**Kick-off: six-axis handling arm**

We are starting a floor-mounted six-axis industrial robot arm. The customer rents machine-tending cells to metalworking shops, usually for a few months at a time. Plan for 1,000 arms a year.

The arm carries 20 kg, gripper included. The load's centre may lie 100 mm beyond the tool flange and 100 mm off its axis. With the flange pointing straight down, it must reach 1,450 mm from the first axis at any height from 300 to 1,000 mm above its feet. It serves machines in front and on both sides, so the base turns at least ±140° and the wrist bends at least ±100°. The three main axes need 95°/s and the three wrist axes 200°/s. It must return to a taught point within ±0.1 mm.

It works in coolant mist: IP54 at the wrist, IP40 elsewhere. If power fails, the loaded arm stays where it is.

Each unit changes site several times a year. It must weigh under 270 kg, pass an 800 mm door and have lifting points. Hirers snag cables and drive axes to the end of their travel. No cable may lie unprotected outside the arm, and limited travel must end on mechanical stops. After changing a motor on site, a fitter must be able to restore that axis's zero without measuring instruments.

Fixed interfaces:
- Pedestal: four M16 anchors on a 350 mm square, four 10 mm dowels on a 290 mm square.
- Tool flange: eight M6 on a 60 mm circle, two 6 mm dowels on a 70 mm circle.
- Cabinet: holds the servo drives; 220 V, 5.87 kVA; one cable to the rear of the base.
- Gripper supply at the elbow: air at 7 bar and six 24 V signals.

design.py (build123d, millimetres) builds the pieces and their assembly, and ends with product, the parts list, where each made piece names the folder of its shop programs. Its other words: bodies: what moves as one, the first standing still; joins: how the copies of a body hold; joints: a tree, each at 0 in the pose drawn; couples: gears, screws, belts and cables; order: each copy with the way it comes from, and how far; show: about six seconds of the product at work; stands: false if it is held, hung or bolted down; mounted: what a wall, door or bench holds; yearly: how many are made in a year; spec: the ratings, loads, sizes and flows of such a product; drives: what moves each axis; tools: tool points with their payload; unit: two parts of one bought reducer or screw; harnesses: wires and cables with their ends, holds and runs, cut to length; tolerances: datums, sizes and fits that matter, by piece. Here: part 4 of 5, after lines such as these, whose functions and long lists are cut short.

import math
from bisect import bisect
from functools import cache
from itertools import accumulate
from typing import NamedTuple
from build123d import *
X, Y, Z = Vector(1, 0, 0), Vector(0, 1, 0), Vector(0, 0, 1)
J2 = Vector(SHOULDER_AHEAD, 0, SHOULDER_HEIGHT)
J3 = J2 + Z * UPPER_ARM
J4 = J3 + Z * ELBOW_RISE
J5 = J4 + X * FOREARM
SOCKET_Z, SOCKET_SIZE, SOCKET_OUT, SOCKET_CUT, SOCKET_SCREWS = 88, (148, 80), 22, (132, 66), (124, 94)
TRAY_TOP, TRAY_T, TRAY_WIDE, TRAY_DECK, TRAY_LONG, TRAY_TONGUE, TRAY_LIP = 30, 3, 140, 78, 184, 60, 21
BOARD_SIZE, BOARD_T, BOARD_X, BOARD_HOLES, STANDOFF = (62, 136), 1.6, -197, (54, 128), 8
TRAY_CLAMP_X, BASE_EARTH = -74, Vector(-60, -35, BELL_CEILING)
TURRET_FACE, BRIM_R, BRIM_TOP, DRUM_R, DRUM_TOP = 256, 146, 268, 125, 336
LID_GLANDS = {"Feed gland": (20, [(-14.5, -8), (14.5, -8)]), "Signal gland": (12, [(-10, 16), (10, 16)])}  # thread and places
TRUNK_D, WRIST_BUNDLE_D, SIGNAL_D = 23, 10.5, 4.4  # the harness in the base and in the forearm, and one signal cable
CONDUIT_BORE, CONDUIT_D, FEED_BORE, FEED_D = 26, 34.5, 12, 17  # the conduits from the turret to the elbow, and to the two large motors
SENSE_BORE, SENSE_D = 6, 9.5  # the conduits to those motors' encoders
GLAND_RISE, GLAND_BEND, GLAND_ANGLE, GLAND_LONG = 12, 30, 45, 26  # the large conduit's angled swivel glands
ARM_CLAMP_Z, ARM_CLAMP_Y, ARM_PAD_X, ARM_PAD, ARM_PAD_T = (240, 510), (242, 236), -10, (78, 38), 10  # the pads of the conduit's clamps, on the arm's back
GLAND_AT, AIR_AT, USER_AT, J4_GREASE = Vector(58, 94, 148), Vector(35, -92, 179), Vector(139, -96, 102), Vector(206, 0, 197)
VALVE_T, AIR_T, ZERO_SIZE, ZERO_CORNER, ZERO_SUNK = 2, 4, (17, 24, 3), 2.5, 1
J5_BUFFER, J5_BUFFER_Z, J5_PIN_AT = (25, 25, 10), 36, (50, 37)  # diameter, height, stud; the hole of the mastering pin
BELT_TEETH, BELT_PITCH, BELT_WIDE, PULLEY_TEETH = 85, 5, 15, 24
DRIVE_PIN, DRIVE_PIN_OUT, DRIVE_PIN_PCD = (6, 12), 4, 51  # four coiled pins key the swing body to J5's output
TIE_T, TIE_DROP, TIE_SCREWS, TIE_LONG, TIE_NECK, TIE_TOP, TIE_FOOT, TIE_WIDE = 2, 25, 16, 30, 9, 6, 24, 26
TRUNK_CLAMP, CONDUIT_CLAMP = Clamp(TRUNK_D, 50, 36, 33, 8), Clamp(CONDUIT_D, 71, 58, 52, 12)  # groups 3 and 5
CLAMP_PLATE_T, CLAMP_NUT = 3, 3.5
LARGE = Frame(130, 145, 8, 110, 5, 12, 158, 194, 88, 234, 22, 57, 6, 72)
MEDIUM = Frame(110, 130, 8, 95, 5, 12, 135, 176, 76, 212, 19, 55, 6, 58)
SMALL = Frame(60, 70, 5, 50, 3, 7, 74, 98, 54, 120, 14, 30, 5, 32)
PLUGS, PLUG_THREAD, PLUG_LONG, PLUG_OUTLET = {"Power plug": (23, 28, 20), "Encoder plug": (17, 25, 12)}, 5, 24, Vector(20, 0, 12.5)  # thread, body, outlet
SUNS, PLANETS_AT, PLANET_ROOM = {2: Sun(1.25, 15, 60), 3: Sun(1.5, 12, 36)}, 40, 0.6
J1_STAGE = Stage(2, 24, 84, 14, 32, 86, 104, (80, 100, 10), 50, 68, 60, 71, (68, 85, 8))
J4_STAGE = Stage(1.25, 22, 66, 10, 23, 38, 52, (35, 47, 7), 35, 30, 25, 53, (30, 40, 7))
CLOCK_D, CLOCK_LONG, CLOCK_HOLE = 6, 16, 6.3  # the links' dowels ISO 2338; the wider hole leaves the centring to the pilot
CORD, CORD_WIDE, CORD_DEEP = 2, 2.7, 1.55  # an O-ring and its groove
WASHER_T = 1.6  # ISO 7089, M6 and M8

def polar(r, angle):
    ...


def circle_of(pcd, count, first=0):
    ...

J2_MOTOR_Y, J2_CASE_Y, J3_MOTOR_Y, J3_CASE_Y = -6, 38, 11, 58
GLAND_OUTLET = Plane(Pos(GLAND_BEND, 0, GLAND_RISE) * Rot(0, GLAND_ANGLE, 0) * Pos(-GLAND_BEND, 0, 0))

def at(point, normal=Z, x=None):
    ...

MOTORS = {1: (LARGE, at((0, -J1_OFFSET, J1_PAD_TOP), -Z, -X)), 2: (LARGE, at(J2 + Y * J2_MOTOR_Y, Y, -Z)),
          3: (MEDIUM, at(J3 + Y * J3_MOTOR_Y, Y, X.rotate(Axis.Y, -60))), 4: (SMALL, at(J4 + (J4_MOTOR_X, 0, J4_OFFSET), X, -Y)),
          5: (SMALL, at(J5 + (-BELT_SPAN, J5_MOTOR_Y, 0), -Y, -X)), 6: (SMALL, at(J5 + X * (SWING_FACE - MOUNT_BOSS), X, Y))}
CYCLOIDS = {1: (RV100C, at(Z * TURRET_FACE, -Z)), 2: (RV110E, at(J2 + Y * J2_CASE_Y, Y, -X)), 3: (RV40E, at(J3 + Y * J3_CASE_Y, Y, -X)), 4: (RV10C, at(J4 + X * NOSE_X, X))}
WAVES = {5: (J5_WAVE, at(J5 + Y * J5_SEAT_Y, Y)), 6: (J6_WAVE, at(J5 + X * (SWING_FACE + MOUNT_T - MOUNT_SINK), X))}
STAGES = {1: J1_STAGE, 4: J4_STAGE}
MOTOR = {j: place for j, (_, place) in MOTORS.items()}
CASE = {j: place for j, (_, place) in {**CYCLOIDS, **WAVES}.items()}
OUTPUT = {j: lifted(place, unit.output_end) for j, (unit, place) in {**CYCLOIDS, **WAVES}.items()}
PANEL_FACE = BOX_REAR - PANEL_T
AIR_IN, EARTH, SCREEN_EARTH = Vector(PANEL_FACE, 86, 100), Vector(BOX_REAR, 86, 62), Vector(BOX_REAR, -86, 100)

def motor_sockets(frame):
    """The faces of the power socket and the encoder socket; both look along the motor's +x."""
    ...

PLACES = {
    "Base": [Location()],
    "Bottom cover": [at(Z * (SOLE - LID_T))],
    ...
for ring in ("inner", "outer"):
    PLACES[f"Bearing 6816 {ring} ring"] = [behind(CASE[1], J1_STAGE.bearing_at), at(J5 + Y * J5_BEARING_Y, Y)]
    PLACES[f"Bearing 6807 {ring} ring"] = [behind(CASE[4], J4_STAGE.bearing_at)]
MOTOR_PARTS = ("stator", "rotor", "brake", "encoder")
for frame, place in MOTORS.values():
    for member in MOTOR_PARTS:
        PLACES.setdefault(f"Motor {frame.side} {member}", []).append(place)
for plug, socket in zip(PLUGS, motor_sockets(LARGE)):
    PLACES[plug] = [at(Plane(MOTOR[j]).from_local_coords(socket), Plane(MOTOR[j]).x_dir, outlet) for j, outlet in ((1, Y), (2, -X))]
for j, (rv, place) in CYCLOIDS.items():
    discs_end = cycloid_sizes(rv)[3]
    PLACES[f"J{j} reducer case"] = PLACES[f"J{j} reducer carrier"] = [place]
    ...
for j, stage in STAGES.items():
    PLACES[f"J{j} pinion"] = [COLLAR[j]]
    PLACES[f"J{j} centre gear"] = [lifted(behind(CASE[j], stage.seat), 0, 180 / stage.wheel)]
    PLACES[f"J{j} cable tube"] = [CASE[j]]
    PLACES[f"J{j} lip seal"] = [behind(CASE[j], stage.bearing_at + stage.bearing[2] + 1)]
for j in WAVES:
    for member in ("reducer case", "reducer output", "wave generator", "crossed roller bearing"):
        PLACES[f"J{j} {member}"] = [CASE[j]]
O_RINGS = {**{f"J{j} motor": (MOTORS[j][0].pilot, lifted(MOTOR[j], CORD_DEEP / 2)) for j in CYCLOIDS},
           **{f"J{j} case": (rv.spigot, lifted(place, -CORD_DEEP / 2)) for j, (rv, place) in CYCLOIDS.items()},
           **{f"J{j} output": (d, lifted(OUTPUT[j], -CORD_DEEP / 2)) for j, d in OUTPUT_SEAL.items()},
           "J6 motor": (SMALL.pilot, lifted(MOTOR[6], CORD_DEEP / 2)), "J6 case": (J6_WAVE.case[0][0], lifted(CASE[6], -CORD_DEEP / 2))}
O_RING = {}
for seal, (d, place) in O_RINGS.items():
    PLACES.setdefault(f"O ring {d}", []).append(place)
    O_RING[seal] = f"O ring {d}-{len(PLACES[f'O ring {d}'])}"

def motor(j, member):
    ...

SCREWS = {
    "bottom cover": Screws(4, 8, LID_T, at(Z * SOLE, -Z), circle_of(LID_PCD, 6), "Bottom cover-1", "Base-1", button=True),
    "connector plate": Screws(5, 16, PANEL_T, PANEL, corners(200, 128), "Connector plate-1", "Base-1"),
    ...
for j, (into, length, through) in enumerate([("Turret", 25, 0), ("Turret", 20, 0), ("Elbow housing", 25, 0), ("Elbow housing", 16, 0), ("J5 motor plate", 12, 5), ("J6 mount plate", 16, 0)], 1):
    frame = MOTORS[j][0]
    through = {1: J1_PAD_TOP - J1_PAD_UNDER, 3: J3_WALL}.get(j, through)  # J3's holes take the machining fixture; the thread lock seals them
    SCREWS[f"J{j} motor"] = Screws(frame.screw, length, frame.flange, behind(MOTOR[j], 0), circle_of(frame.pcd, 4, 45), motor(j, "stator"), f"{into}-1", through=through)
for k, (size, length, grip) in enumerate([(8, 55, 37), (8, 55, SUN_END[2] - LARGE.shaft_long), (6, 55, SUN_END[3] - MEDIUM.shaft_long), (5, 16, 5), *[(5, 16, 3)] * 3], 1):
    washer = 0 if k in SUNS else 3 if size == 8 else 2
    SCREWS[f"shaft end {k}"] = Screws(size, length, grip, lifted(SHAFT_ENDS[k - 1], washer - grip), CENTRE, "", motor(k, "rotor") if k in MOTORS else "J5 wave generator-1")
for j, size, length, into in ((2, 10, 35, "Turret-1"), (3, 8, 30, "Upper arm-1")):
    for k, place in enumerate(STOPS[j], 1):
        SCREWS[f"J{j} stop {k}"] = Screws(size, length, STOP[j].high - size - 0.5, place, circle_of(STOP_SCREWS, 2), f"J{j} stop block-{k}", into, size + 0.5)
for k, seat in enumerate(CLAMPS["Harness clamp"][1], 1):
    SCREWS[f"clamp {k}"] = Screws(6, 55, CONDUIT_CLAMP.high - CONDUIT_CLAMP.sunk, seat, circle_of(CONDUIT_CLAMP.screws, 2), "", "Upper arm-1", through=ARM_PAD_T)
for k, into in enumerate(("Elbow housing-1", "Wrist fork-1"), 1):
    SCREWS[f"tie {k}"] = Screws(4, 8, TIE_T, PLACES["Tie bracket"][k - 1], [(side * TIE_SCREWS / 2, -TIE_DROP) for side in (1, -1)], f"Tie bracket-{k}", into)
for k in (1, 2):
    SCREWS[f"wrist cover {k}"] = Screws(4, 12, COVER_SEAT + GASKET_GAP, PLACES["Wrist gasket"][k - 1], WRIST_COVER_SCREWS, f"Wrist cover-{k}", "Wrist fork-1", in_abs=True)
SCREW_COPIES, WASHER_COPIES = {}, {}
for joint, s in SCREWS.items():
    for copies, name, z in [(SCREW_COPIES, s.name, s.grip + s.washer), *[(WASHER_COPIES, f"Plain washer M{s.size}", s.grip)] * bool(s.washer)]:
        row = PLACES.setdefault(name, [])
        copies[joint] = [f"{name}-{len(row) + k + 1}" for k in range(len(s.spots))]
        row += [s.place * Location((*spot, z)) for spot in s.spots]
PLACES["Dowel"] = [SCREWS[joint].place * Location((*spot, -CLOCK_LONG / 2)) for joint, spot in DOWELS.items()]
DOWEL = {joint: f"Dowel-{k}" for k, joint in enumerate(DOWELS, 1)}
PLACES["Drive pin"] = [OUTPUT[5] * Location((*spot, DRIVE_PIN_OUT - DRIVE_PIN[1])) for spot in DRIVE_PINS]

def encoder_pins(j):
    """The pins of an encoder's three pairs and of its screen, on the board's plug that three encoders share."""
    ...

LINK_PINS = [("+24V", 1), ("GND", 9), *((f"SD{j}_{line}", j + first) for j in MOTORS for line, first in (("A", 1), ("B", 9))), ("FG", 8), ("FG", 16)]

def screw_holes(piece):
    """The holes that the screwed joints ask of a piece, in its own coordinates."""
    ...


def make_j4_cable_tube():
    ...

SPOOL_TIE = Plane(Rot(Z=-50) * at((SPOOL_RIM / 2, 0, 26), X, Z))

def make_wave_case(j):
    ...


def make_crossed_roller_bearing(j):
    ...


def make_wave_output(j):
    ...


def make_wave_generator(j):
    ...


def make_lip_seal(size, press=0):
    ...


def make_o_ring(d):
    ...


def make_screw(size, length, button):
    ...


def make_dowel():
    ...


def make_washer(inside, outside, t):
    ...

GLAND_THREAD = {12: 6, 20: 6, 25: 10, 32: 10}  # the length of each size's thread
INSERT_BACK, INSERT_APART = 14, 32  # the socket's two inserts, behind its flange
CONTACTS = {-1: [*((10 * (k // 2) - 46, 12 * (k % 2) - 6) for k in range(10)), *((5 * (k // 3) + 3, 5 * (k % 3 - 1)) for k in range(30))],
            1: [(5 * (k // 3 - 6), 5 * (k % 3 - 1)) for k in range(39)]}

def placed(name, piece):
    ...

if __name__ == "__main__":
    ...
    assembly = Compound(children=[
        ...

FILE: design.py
        *placed("J4 cable tube", make_j4_cable_tube()),  # J4 cable tube
        *placed("J4 lip seal", make_lip_seal(J4_STAGE.seal)),  # J4 lip seal
        *placed("J5 reducer case", make_wave_case(5)),  # J5 reducer case
        *placed("J5 reducer output", make_wave_output(5)),  # J5 reducer output
        *placed("J5 wave generator", make_wave_generator(5)),  # J5 wave generator
        *placed("J5 crossed roller bearing", make_crossed_roller_bearing(5)),  # J5 crossed roller bearing
        *placed("J6 reducer case", make_wave_case(6)),  # J6 reducer case
        *placed("J6 reducer output", make_wave_output(6)),  # J6 reducer output
        *placed("J6 wave generator", make_wave_generator(6)),  # J6 wave generator
        *placed("J6 crossed roller bearing", make_crossed_roller_bearing(6)),  # J6 crossed roller bearing
        *placed("O ring 110", make_o_ring(110)),  # O ring 110
        *placed("O ring 95", make_o_ring(95)),  # O ring 95
        *placed("O ring 50", make_o_ring(50)),  # O ring 50
        *placed("O ring 199", make_o_ring(199)),  # O ring 199
        *placed("O ring 182", make_o_ring(182)),  # O ring 182
        *placed("O ring 160", make_o_ring(160)),  # O ring 160
        *placed("O ring 190", make_o_ring(190)),  # O ring 190
        *placed("O ring 180", make_o_ring(180)),  # O ring 180
        *placed("O ring 135", make_o_ring(135)),  # O ring 135
        *placed("O ring 77", make_o_ring(77)),  # O ring 77
        *placed("O ring 60", make_o_ring(60)),  # O ring 60
        *placed("Button screw M4x8, thread lock", make_screw(4, 8, True)),  # Button screw M4x8, thread lock
        *placed("Screw M5x16, thread lock", make_screw(5, 16, False)),  # Screw M5x16, thread lock
        *placed("Screw M5x10, thread lock", make_screw(5, 10, False)),  # Screw M5x10, thread lock
        *placed("Screw M3x6, thread lock", make_screw(3, 6, False)),  # Screw M3x6, thread lock
        *placed("Screw M6x30, thread lock", make_screw(6, 30, False)),  # Screw M6x30, thread lock
        *placed("Screw M6x45, thread lock", make_screw(6, 45, False)),  # Screw M6x45, thread lock
        *placed("Screw M12x45, thread lock", make_screw(12, 45, False)),  # Screw M12x45, thread lock
        *placed("Screw M10x70, thread lock", make_screw(10, 70, False)),  # Screw M10x70, thread lock
        *placed("Screw M6x16, thread lock", make_screw(6, 16, False)),  # Screw M6x16, thread lock
        *placed("Screw M12x90, thread lock", make_screw(12, 90, False)),  # Screw M12x90, thread lock
        *placed("Screw M10x40, thread lock", make_screw(10, 40, False)),  # Screw M10x40, thread lock
        *placed("Screw M8x35, thread lock", make_screw(8, 35, False)),  # Screw M8x35, thread lock
        *placed("Screw M10x35, thread lock", make_screw(10, 35, False)),  # Screw M10x35, thread lock
        *placed("Screw M4x12, thread lock", make_screw(4, 12, False)),  # Screw M4x12, thread lock
        *placed("Screw M8x25, thread lock", make_screw(8, 25, False)),  # Screw M8x25, thread lock
        *placed("Screw M6x25, thread lock", make_screw(6, 25, False)),  # Screw M6x25, thread lock
        *placed("Screw M5x12, nylon patch", make_screw(5, 12, False)),  # Screw M5x12, nylon patch
        *placed("Screw M3x10, thread lock", make_screw(3, 10, False)),  # Screw M3x10, thread lock
        *placed("Screw M5x20, thread lock", make_screw(5, 20, False)),  # Screw M5x20, thread lock
        *placed("Screw M4x20, thread lock", make_screw(4, 20, False)),  # Screw M4x20, thread lock
        *placed("Screw M3x25, thread lock", make_screw(3, 25, False)),  # Screw M3x25, thread lock
        *placed("Screw M8x16, thread lock", make_screw(8, 16, False)),  # Screw M8x16, thread lock
        *placed("Screw M8x20, thread lock", make_screw(8, 20, False)),  # Screw M8x20, thread lock
        *placed("Screw M5x12, thread lock", make_screw(5, 12, False)),  # Screw M5x12, thread lock
        *placed("Screw M8x55, thread lock", make_screw(8, 55, False)),  # Screw M8x55, thread lock
        *placed("Screw M8x30, thread lock", make_screw(8, 30, False)),  # Screw M8x30, thread lock
        *placed("Screw M6x55, thread lock", make_screw(6, 55, False)),  # Screw M6x55, thread lock
        *placed("Screw M4x8, thread lock", make_screw(4, 8, False)),  # Screw M4x8, thread lock
        *placed("Screw M4x12, nylon patch", make_screw(4, 12, False)),  # Screw M4x12, nylon patch
        *placed("Plain washer M8", make_washer(8.4, 16, WASHER_T)),  # Plain washer M8
        *placed("Plain washer M6", make_washer(6.4, 12, WASHER_T)),  # Plain washer M6
        *placed("Dowel", make_dowel()),  # Dowel
    ])


# ======== The product

RED, BLACK, DARK, AMBER = "#d9161d paint", "#232323 paint", "blackened steel", "#b8681c plastic"
MADE = {
    "Base": ("cast iron", BLACK), "Turret": ("ductile iron", RED), "Upper arm": ("ductile iron", RED),
    "Elbow housing": ("aluminium A356", RED), "Forearm tube": ("aluminium A356", RED), "Wrist fork": ("aluminium A356", RED), "Swing body": ("aluminium A356", RED),
    "Elbow side cover": ("ABS", "#1e1e1e plastic"), "Elbow rear cover": ("ABS", "#1e1e1e plastic"), "Wrist cover": ("ABS", "#2c2c2c plastic"),
    "J1 pinion": ("case-hardening steel 16MnCr5", "steel"), "J4 pinion": ("case-hardening steel 16MnCr5", "steel"),
    "J1 centre gear": ("case-hardening steel 16MnCr5", "steel"), "J4 centre gear": ("case-hardening steel 16MnCr5", "steel"),
    "J1 cable tube": ("steel C45", "steel"), "J4 cable tube": ("steel C45", "steel"), "J4 output ring": ("steel C45", DARK),
    "Stub shaft": ("steel C45", DARK), "Cable spool": ("acetal (POM)", "black plastic"), "J6 mount plate": ("steel C45", DARK), "Tool flange": ("steel C45", DARK),
    "Stop pin": ("alloy steel 42CrMo4", "zinc steel"), "Stop sleeve": ("rubber NBR", AMBER), "Cable hood": ("aluminium A356", BLACK),
    "J2 stop block": ("steel C45", DARK), "J3 stop block": ("steel C45", DARK), "J2 buffer": ("rubber NBR", AMBER), "J3 buffer": ("rubber NBR", AMBER),
    "Bottom cover": ("steel DC01", BLACK), "Connector plate": ("aluminium 5052-H32", BLACK), "Board tray": ("steel DC01", "zinc steel"),
    "Tie bracket": ("steel DC01", "zinc steel"), "Valve plate": ("steel DC01", "zinc steel"),
    "Air plate": ("aluminium 6061-T6", "aluminium"), "Zero plate": ("aluminium 5052-H32", "aluminium"), "Wrist gasket": ("foam", "black rubber"),
    "J5 motor plate": ("mild steel S235", "zinc steel"), "Encoder board": ("FR4", "green plastic"), "Rating plate": ("aluminium 5052-H32", "aluminium"),
    "J5 pressure ring": ("spring steel", DARK), "Hood lid": ("aluminium 6061-T6", BLACK),
}
pieces = {name: {"folder": name.lower().replace(" ", "_"), "material": material, "finish": finish} for name, (material, finish) in MADE.items()}
pieces["Zero pointer"] = {**pieces["Zero plate"], "finish": "black anodised aluminium"}


def xyz(point):
    return [round(v, 3) for v in point]


def thread(d, pitch, start, end, male=True):
    return {"male": male, "d": d, "pitch": pitch, "from": [0, 0, start], "to": [0, 0, end]}


def buy(name, what, grams, finish="steel", material="steel", threads=()):
    tapped = [{"male": False, "d": h.d, "pitch": h.pitch, "from": xyz(h.at), "to": xyz(h.at + h.way * h.depth)} for h in screw_holes(name) if h.kind == "tap"]
    pieces[name] = {"bought": what, "grams": grams, "finish": finish, "material": material, "threads": [*threads, *tapped]}


for frame, rating, grams in ((LARGE, "3.1 kW 10 N m 3000 rpm (5000 at most) with 24 V brake 16 N m", (7600, 3300, 1700, 400)),
                             (MEDIUM, "1.2 kW 4 N m 3000 rpm (5000 at most) with 24 V brake 8 N m", (3900, 1700, 1100, 300)),
                             (SMALL, "400 W 1.27 N m 3000 rpm (5000 at most) with 24 V brake 1.5 N m", (850, 350, 300, 100))):
    for member, mass in zip(MOTOR_PARTS, grams):
        buy(f"Motor {frame.side} {member}", f"AC servo motor frame {frame.side} 220 V {rating}, shaft seal and absolute encoder", mass, "steel" if member == "rotor" else "#161616 paint")
PLUG_KIND = {"Power plug": "6 pins of 28 A, conduit outlet", "Encoder plug": "7 pins, screened shell, conduit outlet"}
for (plug, (d, body, _)), socket, member in zip(PLUGS.items(), motor_sockets(LARGE), ("stator", "encoder")):
    buy(plug, f"angled circular plug M{d}, {PLUG_KIND[plug]}, with coupling nut", body, "#161616 paint", "aluminium", [thread(d, 1, 0, PLUG_THREAD + 1, False)])
    pieces[f"Motor {LARGE.side} {member}"]["threads"].append({"male": True, "d": d, "pitch": 1, "from": xyz(socket), "to": xyz(socket + X * PLUG_THREAD)})
for j, size, grams in ((1, "RV-100C hollow, ratio 36.75", 19500), (2, f"RV-110E, ratio {SUNS[2].ratio}", 17400), (3, f"RV-40E, ratio {SUNS[3].ratio}", 9300), (4, "RV-10C hollow, ratio 27", 4600)):
    unit = f"cycloidal reducer {size}, with angular contact main bearings and output seal"
    for member, share in (("reducer case", 0.42 if j in STAGES else 0.44), ("reducer carrier", 0.33), ("reducer input", 0.04 if j in STAGES else 0.018), ("main bearing", 0.02), ("crankshaft", 0.01), ("cycloid disc", 0.07)):
        buy(f"J{j} {member}", unit, round(grams * share), DARK if member == "reducer carrier" else "steel")
    buy(f"J{j} reducer seal", unit, round(grams * 0.002), "black rubber", "rubber NBR")
for j, size, grams in ((5, "ratio 80, shaft input", 1250), (6, "flat type, ratio 80", 950)):
    for member, share in (("reducer case", 0.48), ("reducer output", 0.26), ("wave generator", 0.2), ("crossed roller bearing", 0.06)):
        buy(f"J{j} {member}", f"strain wave reducer size 25, {size}, with crossed roller bearing", round(grams * share))
for number, stage, grams in ((6816, J1_STAGE, 150), (6807, J4_STAGE, 30)):
    for ring, share in (("inner", 0.3), ("outer", 0.7)):
        buy(f"Bearing {number} {ring} ring", "ball bearing {}-2RS C3 {}x{}x{}".format(number, *stage.bearing), round(grams * share))
for j, stage in STAGES.items():
    buy(f"J{j} lip seal", "radial shaft seal DIN 3760 {}x{}x{}".format(*stage.seal), stage.seal[1] // 4, "black rubber", "rubber NBR")
buy("Drive pin", "coiled spring pin ISO 8748 {}x{}, heavy duty".format(*DRIVE_PIN), 2, DARK, "spring steel")
buy("Pulley", f"timing pulley 5MGT, {BELT_PITCH} mm pitch, {PULLEY_TEETH} teeth, flanged, for a belt {BELT_WIDE} wide, keyed bore {SMALL.shaft}", 55, "aluminium", "aluminium")
buy("Timing belt", f"timing belt {BELT_TEETH * BELT_PITCH}-5MGT-{BELT_WIDE}, {BELT_PITCH} mm pitch, glass cord", 26, "black rubber", "rubber CR")
buy("Washer M8", "washer ISO 7094 M8", 13, "zinc steel")
buy("Washer M5", "washer ISO 7094 M5", 4, "zinc steel")
buy("Grease plug", "screw plug DIN 908 M10x1, coated with thread sealant", 7, "zinc steel", threads=[thread(10, 1, 0, -8)])
buy("J5 buffer", "rubber buffer {} x {} with a stud M6x{}".format(*J5_BUFFER), 22, "black rubber", "rubber NBR", [thread(6, 1, 0, -J5_BUFFER[2])])
buy("Air fitting", "push-in bulkhead fitting M12x1 for 6 mm hose", 18, "chrome", "brass", [thread(12, 1, 0, -20)])
for gland, d, takes, grams in (("Cable gland", 32, f"corrugated conduit {CONDUIT_D}, {GLAND_ANGLE} degree elbow with swivel outlet", 65), ("Wrist gland", 25, f"a bundle of {WRIST_BUNDLE_D}", 18),
                               ("Feed gland", 20, f"corrugated conduit {FEED_D}", 12), ("Signal gland", 12, f"corrugated conduit {SENSE_D}", 4)):
    buy(gland, f"cable gland M{d}x1.5 for {takes}, with strain relief", grams, "black plastic", "PA6", [thread(d, 1.5, 0, -GLAND_THREAD[d])])
buy("Trunk clamp", f"half of a cable clamp DIN 3015-1 group 3, bore {TRUNK_D}", 16, "black plastic", "PA6")
buy("Harness clamp", f"half of a cable clamp DIN 3015-1 group 5, bore {CONDUIT_D}", 34, "black plastic", "PA6")
buy("Clamp plate", "threaded plate DIN 3015-1 group 3", 36, "zinc steel",
    threads=[thread(6, 1, 0, 0, False) | {"from": xyz((*spot, -CLAMP_NUT)), "to": xyz((*spot, CLAMP_PLATE_T))} for spot in circle_of(TRUNK_CLAMP.screws, 2)])
buy("Heavy-duty socket", "heavy-duty bulkhead connector 400 V, with a power insert of 10 contacts 40 A and 30 contacts 16 A, and a signal insert of 39 contacts", 620, "#262626 paint", "aluminium")
buy("User socket", "circular flange socket, 8 pins, 24 V 5 A", 20, "#1f5a3c paint", "zinc")
buy("Standoff", "hexagon standoff M3x8, male-female", 2, "brass", "brass", [thread(3, 0.5, 0, -5), thread(3, 0.5, STANDOFF, 2, False)])
buy("Earth stud", "earth stud M5 with toothed lock washer and nut", 7, "brass", "brass", [thread(5, 0.8, 0, -7)])
pieces["Blanking screw"] = {"bought": "ISO7380 M6x6", "finish": "zinc steel"}
pieces |= {f"Plain washer M{s.size}": {"bought": f"ISO7089 M{s.size}", "finish": "zinc steel"} for s in SCREWS.values() if s.washer}  # 300 HV
pieces["Dowel"] = {"bought": f"ISO2338 {CLOCK_D}x{CLOCK_LONG}"}
pieces |= {f"O ring {d}": {"bought": f"ORING {d}x{CORD}", "material": "rubber NBR"} for d, _ in O_RINGS.values()}
pieces |= {s.name: {"bought": f"{'ISO7380' if s.button else 'ISO4762'} M{s.size}x{s.length}", "finish": "zinc steel"} for s in SCREWS.values()}


def every(*names):
    return [f"{name}-{k + 1}" for name in names for k in range(len(PLACES[name]))]


def housing(j):
    return [motor(j, member) for member in MOTOR_PARTS if member != "rotor"]


def case(j):
    members = ("main bearing", "reducer seal") if j in CYCLOIDS else ("crossed roller bearing",)
    return every(f"J{j} reducer case", *(f"J{j} {member}" for member in members))


def carrier(j):
    return every(f"J{j} reducer carrier", f"J{j} crankshaft", f"J{j} cycloid disc")


def fixed_side(j):
    return [*housing(j), *case(j), O_RING[f"J{j} motor"], O_RING[f"J{j} case"]]


def stops(j):
    return every(f"J{j} stop block", f"J{j} buffer")


bodies = {
    "base": [*every("Base", "Rating plate", "Bottom cover", "Connector plate", "Heavy-duty socket", "Board tray", "Standoff", "Encoder board", "Trunk clamp", "Clamp plate", "J1 cable tube"),
             *carrier(1), O_RING["J1 output"], "Air fitting-1", "Grease plug-9", *every("Earth stud")],
    "turret": [*every("Turret", "Cable hood", "Hood lid", "Feed gland", "Signal gland", "Stop pin", "Stop sleeve", "J1 lip seal", *PLUGS), *fixed_side(1), *fixed_side(2), *stops(2),
               "Bearing 6816 outer ring-1", "Cable gland-2", "Grease plug-1", "Grease plug-2", "Grease plug-3"],
    "upper arm": [*every("Upper arm", "Harness clamp"), *carrier(2), *carrier(3), O_RING["J2 output"], O_RING["J3 output"], *stops(3), "Grease plug-4", "Grease plug-5"],
    "elbow": [*every("Elbow housing", "Elbow side cover", "Elbow rear cover", "Valve plate", "Air plate", "User socket", "Zero plate", "J4 lip seal"), "Cable gland-1",
              *fixed_side(3), *fixed_side(4), "Bearing 6807 outer ring-1", "Air fitting-2", "Grease plug-6", "Grease plug-7", "Tie bracket-1"],
    "forearm": [*every("Forearm tube", "J4 output ring", "J4 cable tube", "Zero pointer", "Wrist fork", "Wrist gasket", "Wrist cover", "J5 motor plate", "Timing belt"),
                *carrier(4), O_RING["J4 output"], *housing(5), *case(5), "Bearing 6816 outer ring-2", "Tie bracket-2", "Grease plug-8", *every("Wrist gland", "J5 buffer", "Blanking screw")],
    "swing": ["Swing body-1", "Stub shaft-1", "J6 mount plate-1", "J5 reducer output-1", "Bearing 6816 inner ring-2", *housing(6), *case(6), O_RING["J6 motor"], O_RING["J6 case"],
              *every("Cable spool", "J5 pressure ring", "Drive pin")],
    "flange": ["Tool flange-1", "J6 reducer output-1"],
    "J1 gear": ["J1 reducer input-1", "J1 centre gear-1", "Bearing 6816 inner ring-1"],
    "J4 gear": ["J4 reducer input-1", "J4 centre gear-1", "Bearing 6807 inner ring-1"],
    "J5 input": ["J5 wave generator-1", "Pulley-2", "Washer M5-4"],
    "J1 rotor": [motor(1, "rotor"), "J1 pinion-1", "Washer M8-1"],
    "J2 rotor": [motor(2, "rotor"), "J2 reducer input-1"],
    "J3 rotor": [motor(3, "rotor"), "J3 reducer input-1"],
    "J4 rotor": [motor(4, "rotor"), "J4 pinion-1", "Washer M5-1"],
    "J5 rotor": [motor(5, "rotor"), "Pulley-1", "Washer M5-2"],
    "J6 rotor": [motor(6, "rotor"), "J6 wave generator-1", "Washer M5-3"],
}
for joint, s in SCREWS.items():
    next(copies for copies in bodies.values() if (s.into or s.clamps) in copies).extend([*SCREW_COPIES[joint], *WASHER_COPIES.get(joint, []), *([DOWEL[joint]] if joint in DOWEL else [])])


def hinge(name, on, moves, place, **more):
    return {"name": name, "type": "hinge", "on": on, "moves": moves, "at": xyz(place.position), "axis": xyz(Plane(place).z_dir), **more}


LINKS = ["base", "turret", "upper arm", "elbow", "forearm", "swing", "flange"]
MOTOR_LINK = {1: "turret", 2: "turret", 3: "elbow", 4: "elbow", 5: "forearm", 6: "swing"}
# axis: place, degrees a second, rated and peak N m. J2's and J6's torques are their reducers' limits; their motors would give 1290 and 71 without end.
# At full speed, which lasts for moments, the motors of J2, J4, J5 and J6 run at 3900, 3700, 3200 and 5000 rpm.
AXES = {1: (at(Z * TURRET_FACE), 110, 980, 2450), 2: (at(J2 + Y * J2_CASE_Y, -Y), 146, 1078, 2695), 3: (at(J3 + Y * J3_CASE_Y, -Y), 134, 410, 1029),
        4: (CASE[4], 273, 82, 245), 5: (at(J5, -Y), 240, 76, 178), 6: (OUTPUT[6], 375, 60, 96)}


def way(copy, side=1):
    """The z axis of a copy."""
    name, _, number = copy.rpartition("-")
    return Plane(PLACES[name][int(number) - 1]).z_dir * side


def put(copies, source=None, travel=60, **more):
    step = {"put": [copies] if isinstance(copies, str) else copies, **more}
    return {**step, "from": xyz(source), "travel": travel} if source else step


def screw_in(joint, travel=0):
    s = SCREWS[joint]
    return put(SCREW_COPIES[joint], Plane(s.place).z_dir, travel or s.length + 5)


def screw_on(joint, travel=60):
    s = SCREWS[joint]
    return [put(s.clamps, Plane(s.place).z_dir, travel), screw_in(joint)]


def dowel_in(joint):
    return put(DOWEL[joint], way(DOWEL[joint]), 20)


def group(name, *steps):
    return {"group": name, "steps": list(steps)}


def motor_group(j, *first):
    _, wheel, *washers, _ = bodies[f"J{j} rotor"]
    out = way(motor(j, "rotor"))
    return group(f"J{j} motor", put([motor(j, member) for member in MOTOR_PARTS]), *first, put(wheel, out, 100), *(put(washer, out) for washer in washers), screw_in(f"shaft end {j}"))

def hollow_reducer_group(j, number):
    """The bearing is pressed on by its inner ring, and then slides into the casting with the reducer."""
    out = way(f"J{j} reducer case-1")
    return group(f"J{j} reducer", put([*case(j), *carrier(j), f"J{j} reducer input-1"]), *screw_on(f"J{j} gear"), put([f"Bearing {number} {ring} ring-1" for ring in ("inner", "outer")], -out),
                 put(f"J{j} cable tube-1", out, 160), put(O_RING[f"J{j} output"], out), dowel_in(f"J{j} output"))


def fit_hollow_reducer(j):
    out = way(f"J{j} reducer case-1")
    return [put(f"J{j} lip seal-1", out, 100), put(O_RING[f"J{j} case"], out), put(f"@J{j} reducer", out, 120), screw_in(f"J{j} case")]


def fit_solid_reducer(j):
    return [put(O_RING[f"J{j} case"], Y, 150), put([*case(j), *carrier(j)], Y, 180), screw_in(f"J{j} case"), put(O_RING[f"J{j} output"], Y), dowel_in(f"J{j} output")]


def fit_motor(j, travel):
    back = way(motor(j, "stator"), -1)
    return [put(O_RING[f"J{j} motor"], back, travel), put(f"@J{j} motor", back, travel), screw_in(f"J{j} motor")]


def fit_stop(j, k=1):
    return [*screw_on(f"J{j} stop {k}", 40), put(f"J{j} buffer-{k}", way(f"J{j} buffer-{k}"), 30)]


def screw_along_tube(joint, travel):
    """Washers and screws come in from the side, and then along the forearm."""
    s, face = SCREWS[joint], Plane(SCREWS[joint].place)
    return [put(copy, path=[xyz(face.z_dir * travel), xyz((face.from_local_coords(spot) - face.origin) * 4)])
            for copies in (WASHER_COPIES, SCREW_COPIES) for copy, spot in zip(copies[joint], s.spots)]


# Each gland is tightened once its harness lies in it, and J1 to J4 are filled with grease last.
order = [
    *(motor_group(j) for j in CYCLOIDS),
    motor_group(5, put("J5 motor plate-1", -Y), screw_in("J5 motor")),
    hollow_reducer_group(1, 6816), hollow_reducer_group(4, 6807),
    group("turret", put("Turret-1"), *fit_hollow_reducer(1), *(put(f"Grease plug-{k}", way(f"Grease plug-{k}")) for k in (1, 2, 3))),
    group("stop pin", put("Stop pin-1"), put("Stop sleeve-1", Z, 70)),
    group("panel", put("Connector plate-1"), *screw_on("socket"), put("Air fitting-1", -X), put(["Earth stud-1", "Earth stud-3"], X), *screw_on("tray"), put(every("Standoff"), Z),
          *screw_on("board", 120)),
    group("upper arm", put("Upper arm-1"), *fit_stop(3), put(["Grease plug-4", "Grease plug-5"], Y, 120)),
    group("hood", put("Cable hood-1"), put("Cable gland-2", Y)),
    group("hood lid", put("Hood lid-1"), put(every(*LID_GLANDS), Z)),
    group("elbow", put("Elbow housing-1"), *fit_solid_reducer(3), *fit_hollow_reducer(4),
          put("Tie bracket-1", path=[[-40, 0, 0], [0, -10, 40], [-260, 0, 0]]), screw_in("tie 1", 300), put("Grease plug-7", -Y, 130),
          *fit_motor(4, 330), *fit_motor(3, 260),
          *screw_on("valve plate"), *screw_on("air plate"), put("Air fitting-2", -Y), *screw_on("user socket"), put("Cable gland-1", Y), put("Grease plug-6", Z),
          put("Zero plate-1", -Y)),
    group("J6 drive", put("J6 mount plate-1"), put(O_RING["J6 motor"], -X), put([motor(6, member) for member in MOTOR_PARTS], -X), screw_in("J6 motor"),
          put("J6 wave generator-1", X), put("Washer M5-3", X), screw_in("shaft end 6"),
          put(O_RING["J6 case"], X), put([*case(6), "J6 reducer output-1"], X), screw_in("J6 case"), *screw_on("J6 output")),
    group("stub", put("Stub shaft-1"), put([f"Bearing 6816 {ring} ring-2" for ring in ("inner", "outer")], -Y)),
    group("J5 reducer", put([*case(5), "J5 reducer output-1", "J5 wave generator-1"]), put(every("Drive pin"), Y, 20)),
    group("wrist", put("Wrist fork-1"), dowel_in("tube tip"), put(every("J5 buffer"), X, 220), put("Swing body-1", X, 160),
          put("@J5 reducer", -Y, 90), screw_in("J5 case"), put("J5 pressure ring-1", Y, 150), screw_in("J5 output", 150), put("@stub", Y), screw_in("stub"),
          put("@J6 drive", X, 150), screw_in("J6 mount"), put("@J5 motor", -Y, 170),
          # the endless belt is hung on the motor's pulley, goes on with the other pulley, and is tensioned in the plate's slots
          put("Pulley-2", -Y), put("Timing belt-1", in_place="wound"), put("Washer M5-4", -Y), screw_in("shaft end 7"), screw_in("J5 plate"), put("Blanking screw-1", -Y), *screw_on("tie 2"),
          # the wrist's harness is laid and its gland tightened before the tube covers it
          put("Wrist gland-1", -X), put("Cable spool-1", Y), put("Forearm tube-1", -X), *screw_along_tube("tube tip", 30)),
    put("Base-1"), put("Earth stud-2", -Z, 220), put("Grease plug-9", Y), put("@turret", Z, 80), screw_in("J1 output", 220), put("@stop pin", -Z, 30), screw_in("stop pin"),
    *fit_solid_reducer(2), *fit_motor(2, 250), put("@upper arm", Y, 120), screw_in("J2 output"), put("@elbow", -Y, 60), screw_in("J3 output"),
    put("@panel", -X, 200), put("Trunk clamp-2", path=[[0, 0, 1], [40, 60, 0], [0, 0, -120]]), put(["Harness clamp-2", "Harness clamp-4"], Y),
    # The arm's harness comes with the hood, and is fed down J1 through the open hatch. The trunk's clamp is closed through the base's underside.
    put("@hood", path=[[0, 0, 1], [0, 200, 0]]), screw_in("hood"), put("@hood lid", path=[[0, 0, 8], [0, -250, 0]]), screw_in("hood lid", 250),
    *(put(copy, path=[[0, 0, 16], [40, 60, 0], [0, 0, -120]]) for copy in ("Trunk clamp-1", "Clamp plate-1")), screw_in("trunk clamp", 90),
    put(["Harness clamp-1", "Harness clamp-3"], Y), screw_in("clamp 1"), screw_in("clamp 2"), *fit_stop(2, 1), *fit_stop(2, 2), *fit_motor(1, 300),
    *(put(plug, path=[xyz(way(plug) * 12), [0, -250, 0]]) for plug in every(*PLUGS)),
    *screw_on("J4 output"), put("Zero pointer-1", -Y), put("Grease plug-8", Y), dowel_in("tube root"), put("@wrist", X), *screw_along_tube("tube root", 70),
    screw_in("connector plate"), *screw_on("bottom cover"), *screw_on("side cover", 120), *screw_on("rear cover"),
    put("Wrist gasket-1", -Y), *screw_on("wrist cover 1"), put("Wrist gasket-2", Y), *screw_on("wrist cover 2"), put("Rating plate-1", Y),
]

# ======== Wiring
# The cabinet holds the six servo drives, the brake outputs and the two-channel stop circuit, which cuts the drives' torque and the brakes' supply.
# Its cable ends at the base's socket. Rails:
#   motor phases, 220 V from each axis's drive, by the power insert: J1 and J2 14 A, J3 5 A, J4 to J6 2.8 A rated, three times that for seconds;
#     outside the castings they lie in conduit
#   brakes, 24 V from the cabinet's brake outputs, by the power insert: J1 and J2 0.9 A, J3 0.7 A, J4 to J6 0.3 A
#   encoders, 24 V 0.2 A from the cabinet, by the signal insert to the encoder board, whose converter gives 5 V 0.7 A; one screened cable each, with its RS-485 pair.
#     J1's and J2's lie in conduit outside the castings. The longest, to J6, loses 0.1 V when warm, which leaves 4.8 V at the converter's lower limit
#   encoder back-up, 3.6 V 0.3 mA from the two cells on the encoder board, in the same cables
#   user signals, 24 V 0.5 A a line with a common return of 3 A, fused in the cabinet, from the signal insert to the socket on the elbow; air, 7 bar, from the base to the fitting on the elbow
#   earth, from the power insert to the studs on the connector plate and the base, and to each motor's frame, which earths its link;
#     the upper arm holds no wire: the insulating conduit passes it unbroken
#   screens, FG, by their drain wires from each encoder's case to the board, and from there to a stud on the connector plate and to the signal insert
# The arm's harness parts from the connector plate's in plug pairs in the base, and from the wrist's in plug pairs under the elbow's rear cover. Both are of robot wire.

# axis: phase wire, the motor's rated amps, the brake's amps
LEADS = {1: ("4 mm2", 14, 0.9), 2: ("4 mm2", 14, 0.9), 3: ("AWG18", 5, 0.7), 4: ("AWG20", 2.8, 0.3), 5: ("AWG20", 2.8, 0.3), 6: ("AWG20", 2.8, 0.3)}
# three twisted pairs, the supply's heavier than the others, and the screen's sleeved drain wire
SIGNAL_CABLE, CORE_COLOURS = {"kind": "7x0.08 screened twisted pair robot cable", "d": SIGNAL_D}, ("red 0.2 mm2", "black 0.2 mm2", "brown", "grey", "blue", "white", "green")
USER_NETS = [*(f"USER{k}" for k in range(1, 7)), "FG"]
MOTOR_PLUGS = ("Mini-Fit 2x3", "Micro-Fit 2x4")
# plug pairs: housing, link, place, the way in which they lie, the way of their rows
PAIRS = {"M1 feed": ("Powerpole 4", "base", Vector(-134, 27, 96), Z, Y), "M2 feed": ("Powerpole 4", "base", Vector(-134, -22, 96), Z, Y),
         "elbow feed": ("Mini-Fit 2x8", "base", Vector(-150, 31, 96), Z, Y), "wrist feed": ("Mini-Fit 2x6", "base", Vector(-150, -22, 96), Z, Y),
         "user feed": (MOTOR_PLUGS[1], "base", Vector(-182, 11, 104), X, Y),
         "wrist power": ("Micro-Fit 2x6", "elbow", J3 + (20, 24, 114), X, Y), "wrist signal": ("Micro-Fit 2x7", "elbow", J3 + (20, 0, 114), X, Y),
         "user": (MOTOR_PLUGS[1], "elbow", J3 + (20, -22, 114), X, Y),
         "M5": (MOTOR_PLUGS[0], "forearm", J5 + (-150, 74, -12), X, Z), "E5": (MOTOR_PLUGS[1], "forearm", J5 + (-150, 74, -32), X, Z)}
FEEDS = {1: "M1 feed", 2: "M2 feed", 3: "elbow feed", 4: "elbow feed", 5: "wrist feed", 6: "wrist feed"}


def socket_of(j, k):
    """A motor's power socket (0) or encoder socket (1)."""
    frame, plane = MOTORS[j][0], Plane(MOTOR[j])
    end, keyed = {"on": motor(j, ("stator", "encoder")[k])}, {"keyed": "by the branch's length and label"}
    if frame == LARGE:
        name = list(PLUGS)[k]
        plug = Plane(PLACES[name][j - 1])
        return end | keyed | {"drawn": f"{name}-{j}", "by": f"M{PLUGS[name][0]} {6 + k}", "at": xyz(plug.from_local_coords(PLUG_OUTLET)), "out": xyz(plug.x_dir),
                              "fitted_in_place": True}  # on the bench, once the lead has passed its gland in the hood's lid
    end |= {"at": xyz(plane.from_local_coords(motor_sockets(frame)[k])), "out": xyz(plane.x_dir), "row": xyz(plane.y_dir)}
    return end | ({"by": "lead", "pitch": 2} if j == 5 else keyed | {"by": MOTOR_PLUGS[k]})


def pair_half(name, side, mate, **words):
    by, link, point, along, row = PAIRS[name]
    keyed = {"keyed": "by the way its poles are stacked"} if by.startswith("Powerpole") else {}
    return {name: {"body": link, "by": by, "at": xyz(point), "out": xyz(along * side), "row": xyz(row), "mates": f"{mate}.{name}", **keyed, **words}}


def feed_halves(side, mate):
    return {name: end for feed in FEEDS.values() for name, end in pair_half(feed, side, mate).items()} | pair_half("user feed", -side, mate)


def insert(side):
    """The crimp contacts at the back of one insert."""
    middle = Vector(PANEL_FACE + INSERT_BACK, 0, SOCKET_Z + side * INSERT_APART / 2)
    pins = {str(k): xyz(middle + (0, -u, v)) for k, (u, v) in enumerate(CONTACTS[side], 1)}
    return {"on": "Heavy-duty socket-1", "by": "ferrule", "at": xyz(middle), "out": xyz(X), "row": xyz(Y), "pins": pins}


def earth_ring(k, out):
    stud = Plane(PLACES["Earth stud"][k - 1]).offset(4)
    return {"on": f"Earth stud-{k}", "by": "ring M5", "at": xyz(stud.origin), "out": xyz(out), "row": xyz(stud.z_dir)}


def hold(point, along, **by):
    return {**by, "at": xyz(point), "along": xyz(Vector(along).normalized())}


def clamp(name, k, along):
    """It is closed by its upper half, the copy k."""
    return hold(PLACES[name][k - 1].position, along, by=f"{name}-{k}", after=f"{name}-{k}")


def in_gland(name, k):
    grip = Plane(PLACES[name][k - 1] * (GLAND_OUTLET if name == "Cable gland" else Plane.XY).location).offset(15)
    return hold(grip.origin, grip.z_dir, by=f"{name}-{k}")


def tie(k, along, off, **words):
    return hold(Plane(PLACES["Tie bracket"][k - 1]).from_local_coords((0, off, TIE_LONG - TIE_NECK + 1)), along, tie=f"Tie bracket-{k}", **words)


def run(start, length, points, end, origin=Vector(), **words):
    return {"via": [start, length, *(xyz(origin + point) for point in points), end], **words}


def power_pins(j, end):
    """Where a motor's six wires stand. J1's and J2's phases and earths take the socket's 40 A contacts, and their brakes share the plug pair of J3 and J4."""
    if end == "power" and j <= 2:
        return [f"power.{pin}" for pin in (*range(4 * j - 3, 4 * j + 1), 9 + 2 * j, 10 + 2 * j)]
    if end == FEEDS[j] and j <= 2:
        return [*(f"{end}.{pin}" for pin in range(1, 5)), *(f"{FEEDS[3]}.{pin + 2 * j}" for pin in (11, 12))]
    first = 6 * j - 3 if end == "power" else 6 * ((j - 1) % 2) + 1 if end in (FEEDS[j], "wrist power") else 1
    return [f"{end}.{pin}" for pin in range(first, first + 6)]


def motor_wires(j, start, end):
    size, amps, brake = LEADS[j]
    cores = [*((f"{phase}{j}", f"{size} flex {colour}", amps) for phase, colour in zip("UVW", ("brown", "black", "grey"))), ("PE", f"{size} flex green-yellow", 0),
             (f"BRAKE{j}+", "AWG24 flex red", brake), (f"BRAKE{j}-", "AWG24 flex blue", brake)]
    return [[net, a, b, wire, load] for (net, wire, load), a, b in zip(cores, power_pins(j, start), power_pins(j, end))]


def signal_cable(nets, start, start_pins, end, end_pins, amps):
    return {**SIGNAL_CABLE, "from": start, "to": end, "cores": [[net, str(a), str(b), colour, amps] for net, a, b, colour in zip(nets, start_pins, end_pins, CORE_COLOURS)]}


def encoder_cable(j, start, end):
    nets, on_board = zip(*encoder_pins(j))
    pins = {"arm encoders": on_board, "wrist encoders": on_board, "wrist signal": range(7 * (j - 5) + 1, 15)}
    return signal_cable(nets, start, pins.get(start, range(1, 8)), end, pins.get(end, range(1, 8)), 0.11)


def user_return(start, end):
    """The common return of the user signals, too heavy for their cable."""
    return ["USER0V", start, end, "AWG20 flex white", 3]


FEED, CONDUIT, SENSE = f"conduit {FEED_BORE}", f"conduit {CONDUIT_BORE}", f"conduit {SENSE_BORE}"
ON_SPOOL = Plane(PLACES["Cable spool"][0] * SPOOL_TIE.offset(4.2).location)
panel_harness = {
    "name": "Panel harness", "after": "Encoder board-1",
    "ends": {"power": insert(-1), "signal": insert(1), "link": {"board": "Encoder board-1", "ref": "J1"}, **feed_halves(1, "Arm harness"),
             "earth": earth_ring(1, -Y), "base earth": earth_ring(2, -X) | {"after": "@panel"}, "screen earth": earth_ring(3, Y)},
    "runs": [*(run("power", length, [(-195, y, 85), (-165, y, 128)], name) for name, length, y in (("M1 feed", 148, 36), ("M2 feed", 150, -22))),
             *(run("power", length, [(-190, y, 82), (-168, y, 116)], name) for name, length, y in (("elbow feed", 124, 26), ("wrist feed", 115, -34))),
             run("signal", 39, [], "user feed"), run("signal", 115, [(-185, 30, 100)], "link", cover="twisted"), run("link", 190, [(-190, 20, 118), (-215, -45, 118)], "screen earth"),
             run("power", 95, [(-212, 35, 66)], "earth"), run("power", 300, [(-180, -50, 80), (-120, -85, 90), (-105, -55, 135)], "base earth")],
    "wires": [["PE", "power.9", "earth.1", "4 mm2 flex green-yellow"], ["PE", "power.10", "base earth.1", "4 mm2 flex green-yellow"], ["FG", "link.16", "screen earth.1", "AWG20 flex green"],
              *([net, f"signal.{pin}", f"link.{pin}", f"AWG24 flex {colour}", amps]
                for (net, pin), (colour, amps) in zip(LINK_PINS, [("red", 0.2), ("black", 0.2), *[("blue", 0.05), ("white", 0.05)] * 6, ("green", 0)])),
              *(wire for j, feed in FEEDS.items() for wire in motor_wires(j, "power", feed)), user_return("signal.26", "user feed.8")],
    "cables": [signal_cable(USER_NETS, "signal", range(19, 26), "user feed", range(1, 8), 0.5)],
}
# It is threaded through its conduits and glands, the hood and the lid on the bench, and only then pinned. On the robot its lower housings go down
# through the hatch and J1's tube, and its upper ones, one after another, through the elbow's gland; it comes out in the same way, with no contact drawn.
arm_harness = {
    "name": "Arm harness", "after": "@hood",
    "ends": {
        **feed_halves(-1, "Panel harness"), **{name: {"board": "Encoder board-1", "ref": ref} for name, ref in (("arm encoders", "J2"), ("wrist encoders", "J3"))},
        "air in": {"on": "Air fitting-1", "by": "fitting", "at": xyz(AIR_IN + X * 20), "out": xyz(X)},
        "air out": {"on": "Air fitting-2", "by": "fitting", "at": xyz(J3 + AIR_AT + Y * (20 - AIR_T)), "out": xyz(Y)},
        **{f"{kind}{j}": socket_of(j, k) for j in CYCLOIDS for k, kind in enumerate("ME")},
        **pair_half("wrist power", -1, "Wrist harness"), **pair_half("wrist signal", -1, "Wrist harness"), **pair_half("user", -1, "User lead"),
    },
    "holds": {
        "base fork": hold((TRAY_CLAMP_X - 28, 0, TRAY_TOP + TRUNK_CLAMP.high / 2), X), "base": clamp("Trunk clamp", 1, X),
        **{f"{name} {j}": in_gland(f"{name.title()} gland", j) | {"after": "@hood lid"} for name in ("feed", "signal") for j in (1, 2)}, "turret": in_gland("Cable gland", 2),
        "arm foot": clamp("Harness clamp", 1, Z), "arm head": clamp("Harness clamp", 3, Z), "elbow": in_gland("Cable gland", 1),
        "elbow fork": hold(J3 + GLAND_AT - Y * 22, -Y), "motor fork": hold(J3 + (62, -8, 96), -Y), "pair fork": hold(J3 + (0, 22, 170), (-1, -0.5, 0)),
    },
    "runs": [
        *(run(name, length, [], "base fork") for name, length in (("M1 feed", 65), ("M2 feed", 62), ("elbow feed", 81), ("wrist feed", 78), ("user feed", 102))),
        run("air in", 175, [(-160, 60, 85)], "base fork"), run("arm encoders", 60, [], "base fork"), run("wrist encoders", 67, [], "base fork"),
        run("base fork", 28, [], "base"),
        # Five loose strands cross J1, each with a slack bow in the base, so that each twists by itself over its whole length.
        run("base", 585, [(20, 14, 36), (58, 18, 72), (16, 14, 135), (0, 12, 220), (0, 12, 325), (0, 35, 366), (0, 80, 372)], "turret", cover="braid"),
        run("base", 522, [(-5, -22, 52), (22, -50, 88), (-4, -24, 140), (-12, -10, 220), (-12, -15, 350)], "feed 1", cover="braid"),
        run("base", 537, [(25, -12, 36), (62, -14, 74), (24, -10, 135), (12, -8, 220), (12, -15, 350)], "feed 2", cover="braid"),
        run("base", 475, [(-20, 25, 56), (-5, 62, 92), (-16, 30, 140), (-18, 8, 220), (-15, 3, 350)], "signal 1"),
        run("base", 490, [(-10, 30, 48), (30, 62, 90), (24, 30, 140), (18, 8, 220), (15, 3, 350)], "signal 2"),
        run("feed 1", 200, [(-25, -16, 465), (-70, -12, 500), (-100, -45, 515)], "M1", cover=FEED),
        run("feed 2", 270, [(22, -20, 455), (55, -25, 472), (84, -55, 445), (86, -100, 410), (105, -138, 392)], "M2", cover=FEED),
        run("signal 1", 260, [(-10, 1, 480), (-40, -10, 550), (-72, -45, 588)], "E1", cover=SENSE),
        run("signal 2", 405, [(14, -6, 475), (46, -28, 503), (85, -80, 465), (92, -190, 425)], "E2", cover=SENSE),
        # One conduit, under half full, runs from the hood along the arm's back to the elbow. Its two long bows bend and hardly twist.
        run("turret", 700, [(-75, 230, 350), (-30, 345, 390), (85, 360, 490), (150, 295, 620)], "arm foot", cover=CONDUIT),
        run("arm foot", ARM_CLAMP_Z[1] - ARM_CLAMP_Z[0] + 1, [], "arm head", cover=CONDUIT),
        run("arm head", 620, [(0, 285, -110), (30, 350, 20), (70, 335, 160), (90, 230, 215)], "elbow", J3, cover=CONDUIT),
        run("elbow", 73, [GLAND_AT + Y * GLAND_RISE], "elbow fork", J3),
        run("elbow fork", 160, [(38, 35, 172), (35, -20, 178)], "air out", J3),
        run("elbow fork", 105, [(58, 42, 124), (60, 20, 100)], "motor fork", J3),
        run("motor fork", 80, [(55, -45, 92)], "M3", J3), run("motor fork", 115, [(56, -70, 96)], "E3", J3),
        run("motor fork", 130, [(85, -55, 108), (104, -68, 140)], "M4", J3), run("motor fork", 130, [(66, -55, 106), (78, -70, 136)], "E4", J3),
        run("elbow fork", 90, [(38, 42, 156)], "pair fork", J3),
        *(run("pair fork", 130, [(-38, y, 142)], name, J3) for name, y in (("wrist power", 18), ("wrist signal", 5), ("user", -8))),
    ],
    "wires": [*(wire for j, feed in FEEDS.items() for wire in motor_wires(j, feed, "wrist power" if j in WAVES else f"M{j}")), user_return("user feed.8", "user.8")],
    "cables": [{"kind": "PU hose 6x4", "d": 6, "from": "air in", "to": "air out"}, signal_cable(USER_NETS, "user feed", range(1, 8), "user", range(1, 8), 0.5),
               *(encoder_cable(j, "arm encoders" if j <= 3 else "wrist encoders", "wrist signal" if j in WAVES else f"E{j}") for j in MOTORS)],
}
# On the bench its tail goes through the gland and then gets its two housings; they pass J4's tube as the wrist is offered up.
wrist_harness = {
    "name": "Wrist harness", "after": "Wrist gland-1",
    "ends": {**pair_half("wrist power", 1, "Arm harness", fitted_in_place=True, after="@wrist"), **pair_half("wrist signal", 1, "Arm harness", fitted_in_place=True, after="@wrist"),
             **pair_half("M5", 1, "J5 power lead"), **pair_half("E5", 1, "J5 encoder lead"), "M6": socket_of(6, 0), "E6": socket_of(6, 1)},
    "holds": {"J4 tie": tie(1, X, 0, after="@wrist"), "neck": in_gland("Wrist gland", 1), "J5 fork": hold(J5 + (-165, 78, 34), X), "J5 tie": tie(2, X, -1.5),
              "swing": hold(ON_SPOOL.origin, ON_SPOOL.y_dir, tie="Cable spool-1", after="Cable spool-1")},
    "runs": [run("wrist power", 130, [(90, 12, 110)], "J4 tie", J3), run("wrist signal", 125, [(90, 0, 110)], "J4 tie", J3),
             run("J4 tie", 450, [(300, 0, 0)], "neck", J4, cover="braid"),
             run("neck", 158, [(-222, 3, 4), (-203, 26, 16), (-194, 56, 22)], "J5 fork", J5, cover="braid"),
             run("J5 fork", 90, [(-122, 76, 8)], "M5", J5), run("J5 fork", 120, [(-114, 76, -4)], "E5", J5), run("J5 fork", 63, [], "J5 tie", cover="braid"),
             # a turn and a third round the spool, which winds up and opens like a clock spring
             run("J5 tie", 527, [(-40, 69, 52), (18, 67, 49), (50, 67, 8), (36, 69, -36), (-11, 72, -50), (-49, 76, -23), (-46, 80, 22), (-8, 84, 46), (39, 87, 23)], "swing", J5, cover="braid"),
             run("swing", 96, [(18, 86, -36), (3, 81, -28), (2, 70, -12)], "M6", J5), run("swing", 104, [(4, 89, -38), (-15, 80, -20), (-14, 61, -2)], "E6", J5)],
    "wires": [wire for j in WAVES for wire in motor_wires(j, "wrist power", f"M{j}")],
    "cables": [encoder_cable(j, "wrist signal", f"E{j}") for j in WAVES],
}
harnesses = [
    panel_harness, arm_harness, wrist_harness,
    # J5's motor lies deep in the fork, so its own leads come up to plug pairs under the wrist's cover.
    {"name": "J5 power lead", "after": "@J5 motor", "ends": {"motor": socket_of(5, 0), **pair_half("M5", -1, "Wrist harness")},
     "runs": [run("motor", 130, [(-206, 10, -12), (-198, 55, -12)], "M5", J5, cover="sleeve")], "wires": motor_wires(5, "motor", "M5")},
    {"name": "J5 encoder lead", "after": "@J5 motor", "ends": {"motor": socket_of(5, 1), **pair_half("E5", -1, "Wrist harness")},
     "runs": [run("motor", 120, [(-208, 30, -10), (-196, 62, -24)], "E5", J5)], "cables": [encoder_cable(5, "motor", "E5")]},
    # It is soldered to the socket on the bench, and its housing passes the socket's hole.
    {"name": "User lead", "after": "User socket-1",
     "ends": {"socket": {"on": "User socket-1", "by": "solder", "at": xyz(J3 + USER_AT + Y * 20), "out": xyz(Y), "row": xyz(Z), "pitch": 2}, **pair_half("user", 1, "Arm harness")},
     "runs": [run("socket", 150, [(132, -42, 104), (100, -26, 112)], "user", J3)], "wires": [user_return("socket.8", "user.8")], "cables": [signal_cable(USER_NETS, "socket", range(1, 8), "user", range(1, 8), 0.5)]},
]


# Position tolerances: of seats on one axis, in small pieces and in the large castings; and of those of a spur stage, whose backlash then varies by less than a third
IN_LINE, IN_CASTING, IN_MESH = 0.02, 0.03, 0.05


def bored(seat, step, **more):
    """The band of one step of a seat."""
    return fit(seat.plane.offset(-2 - (seat.steps[step - 1][1] if step else 0)).origin, seat.steps[step][0], "H7", **more)


def fit(point, d, size, **more):
    return {"at": xyz(point), "d": d, "size": size, **more}


def reducer_fits(seats, hollow, solid):
    gear = seats[f"J{hollow} gear"]
    return [bored(seats[f"J{solid} spigot"], 1), bored(seats[f"J{solid} motor"], 1, position=IN_CASTING), bored(gear, 0, position=IN_MESH), bored(gear, 2),
            *(bored(seats[f"J{hollow} {name}"], 1, position=IN_MESH) for name in ("case", "motor"))]


def datums(plane, d, face_r, deep=2):
    """A mounting face, and its register."""
    return [xyz(plane.from_local_coords((*polar(r, 10), z))) for r, z in ((face_r, 0), (d / 2, -deep))]
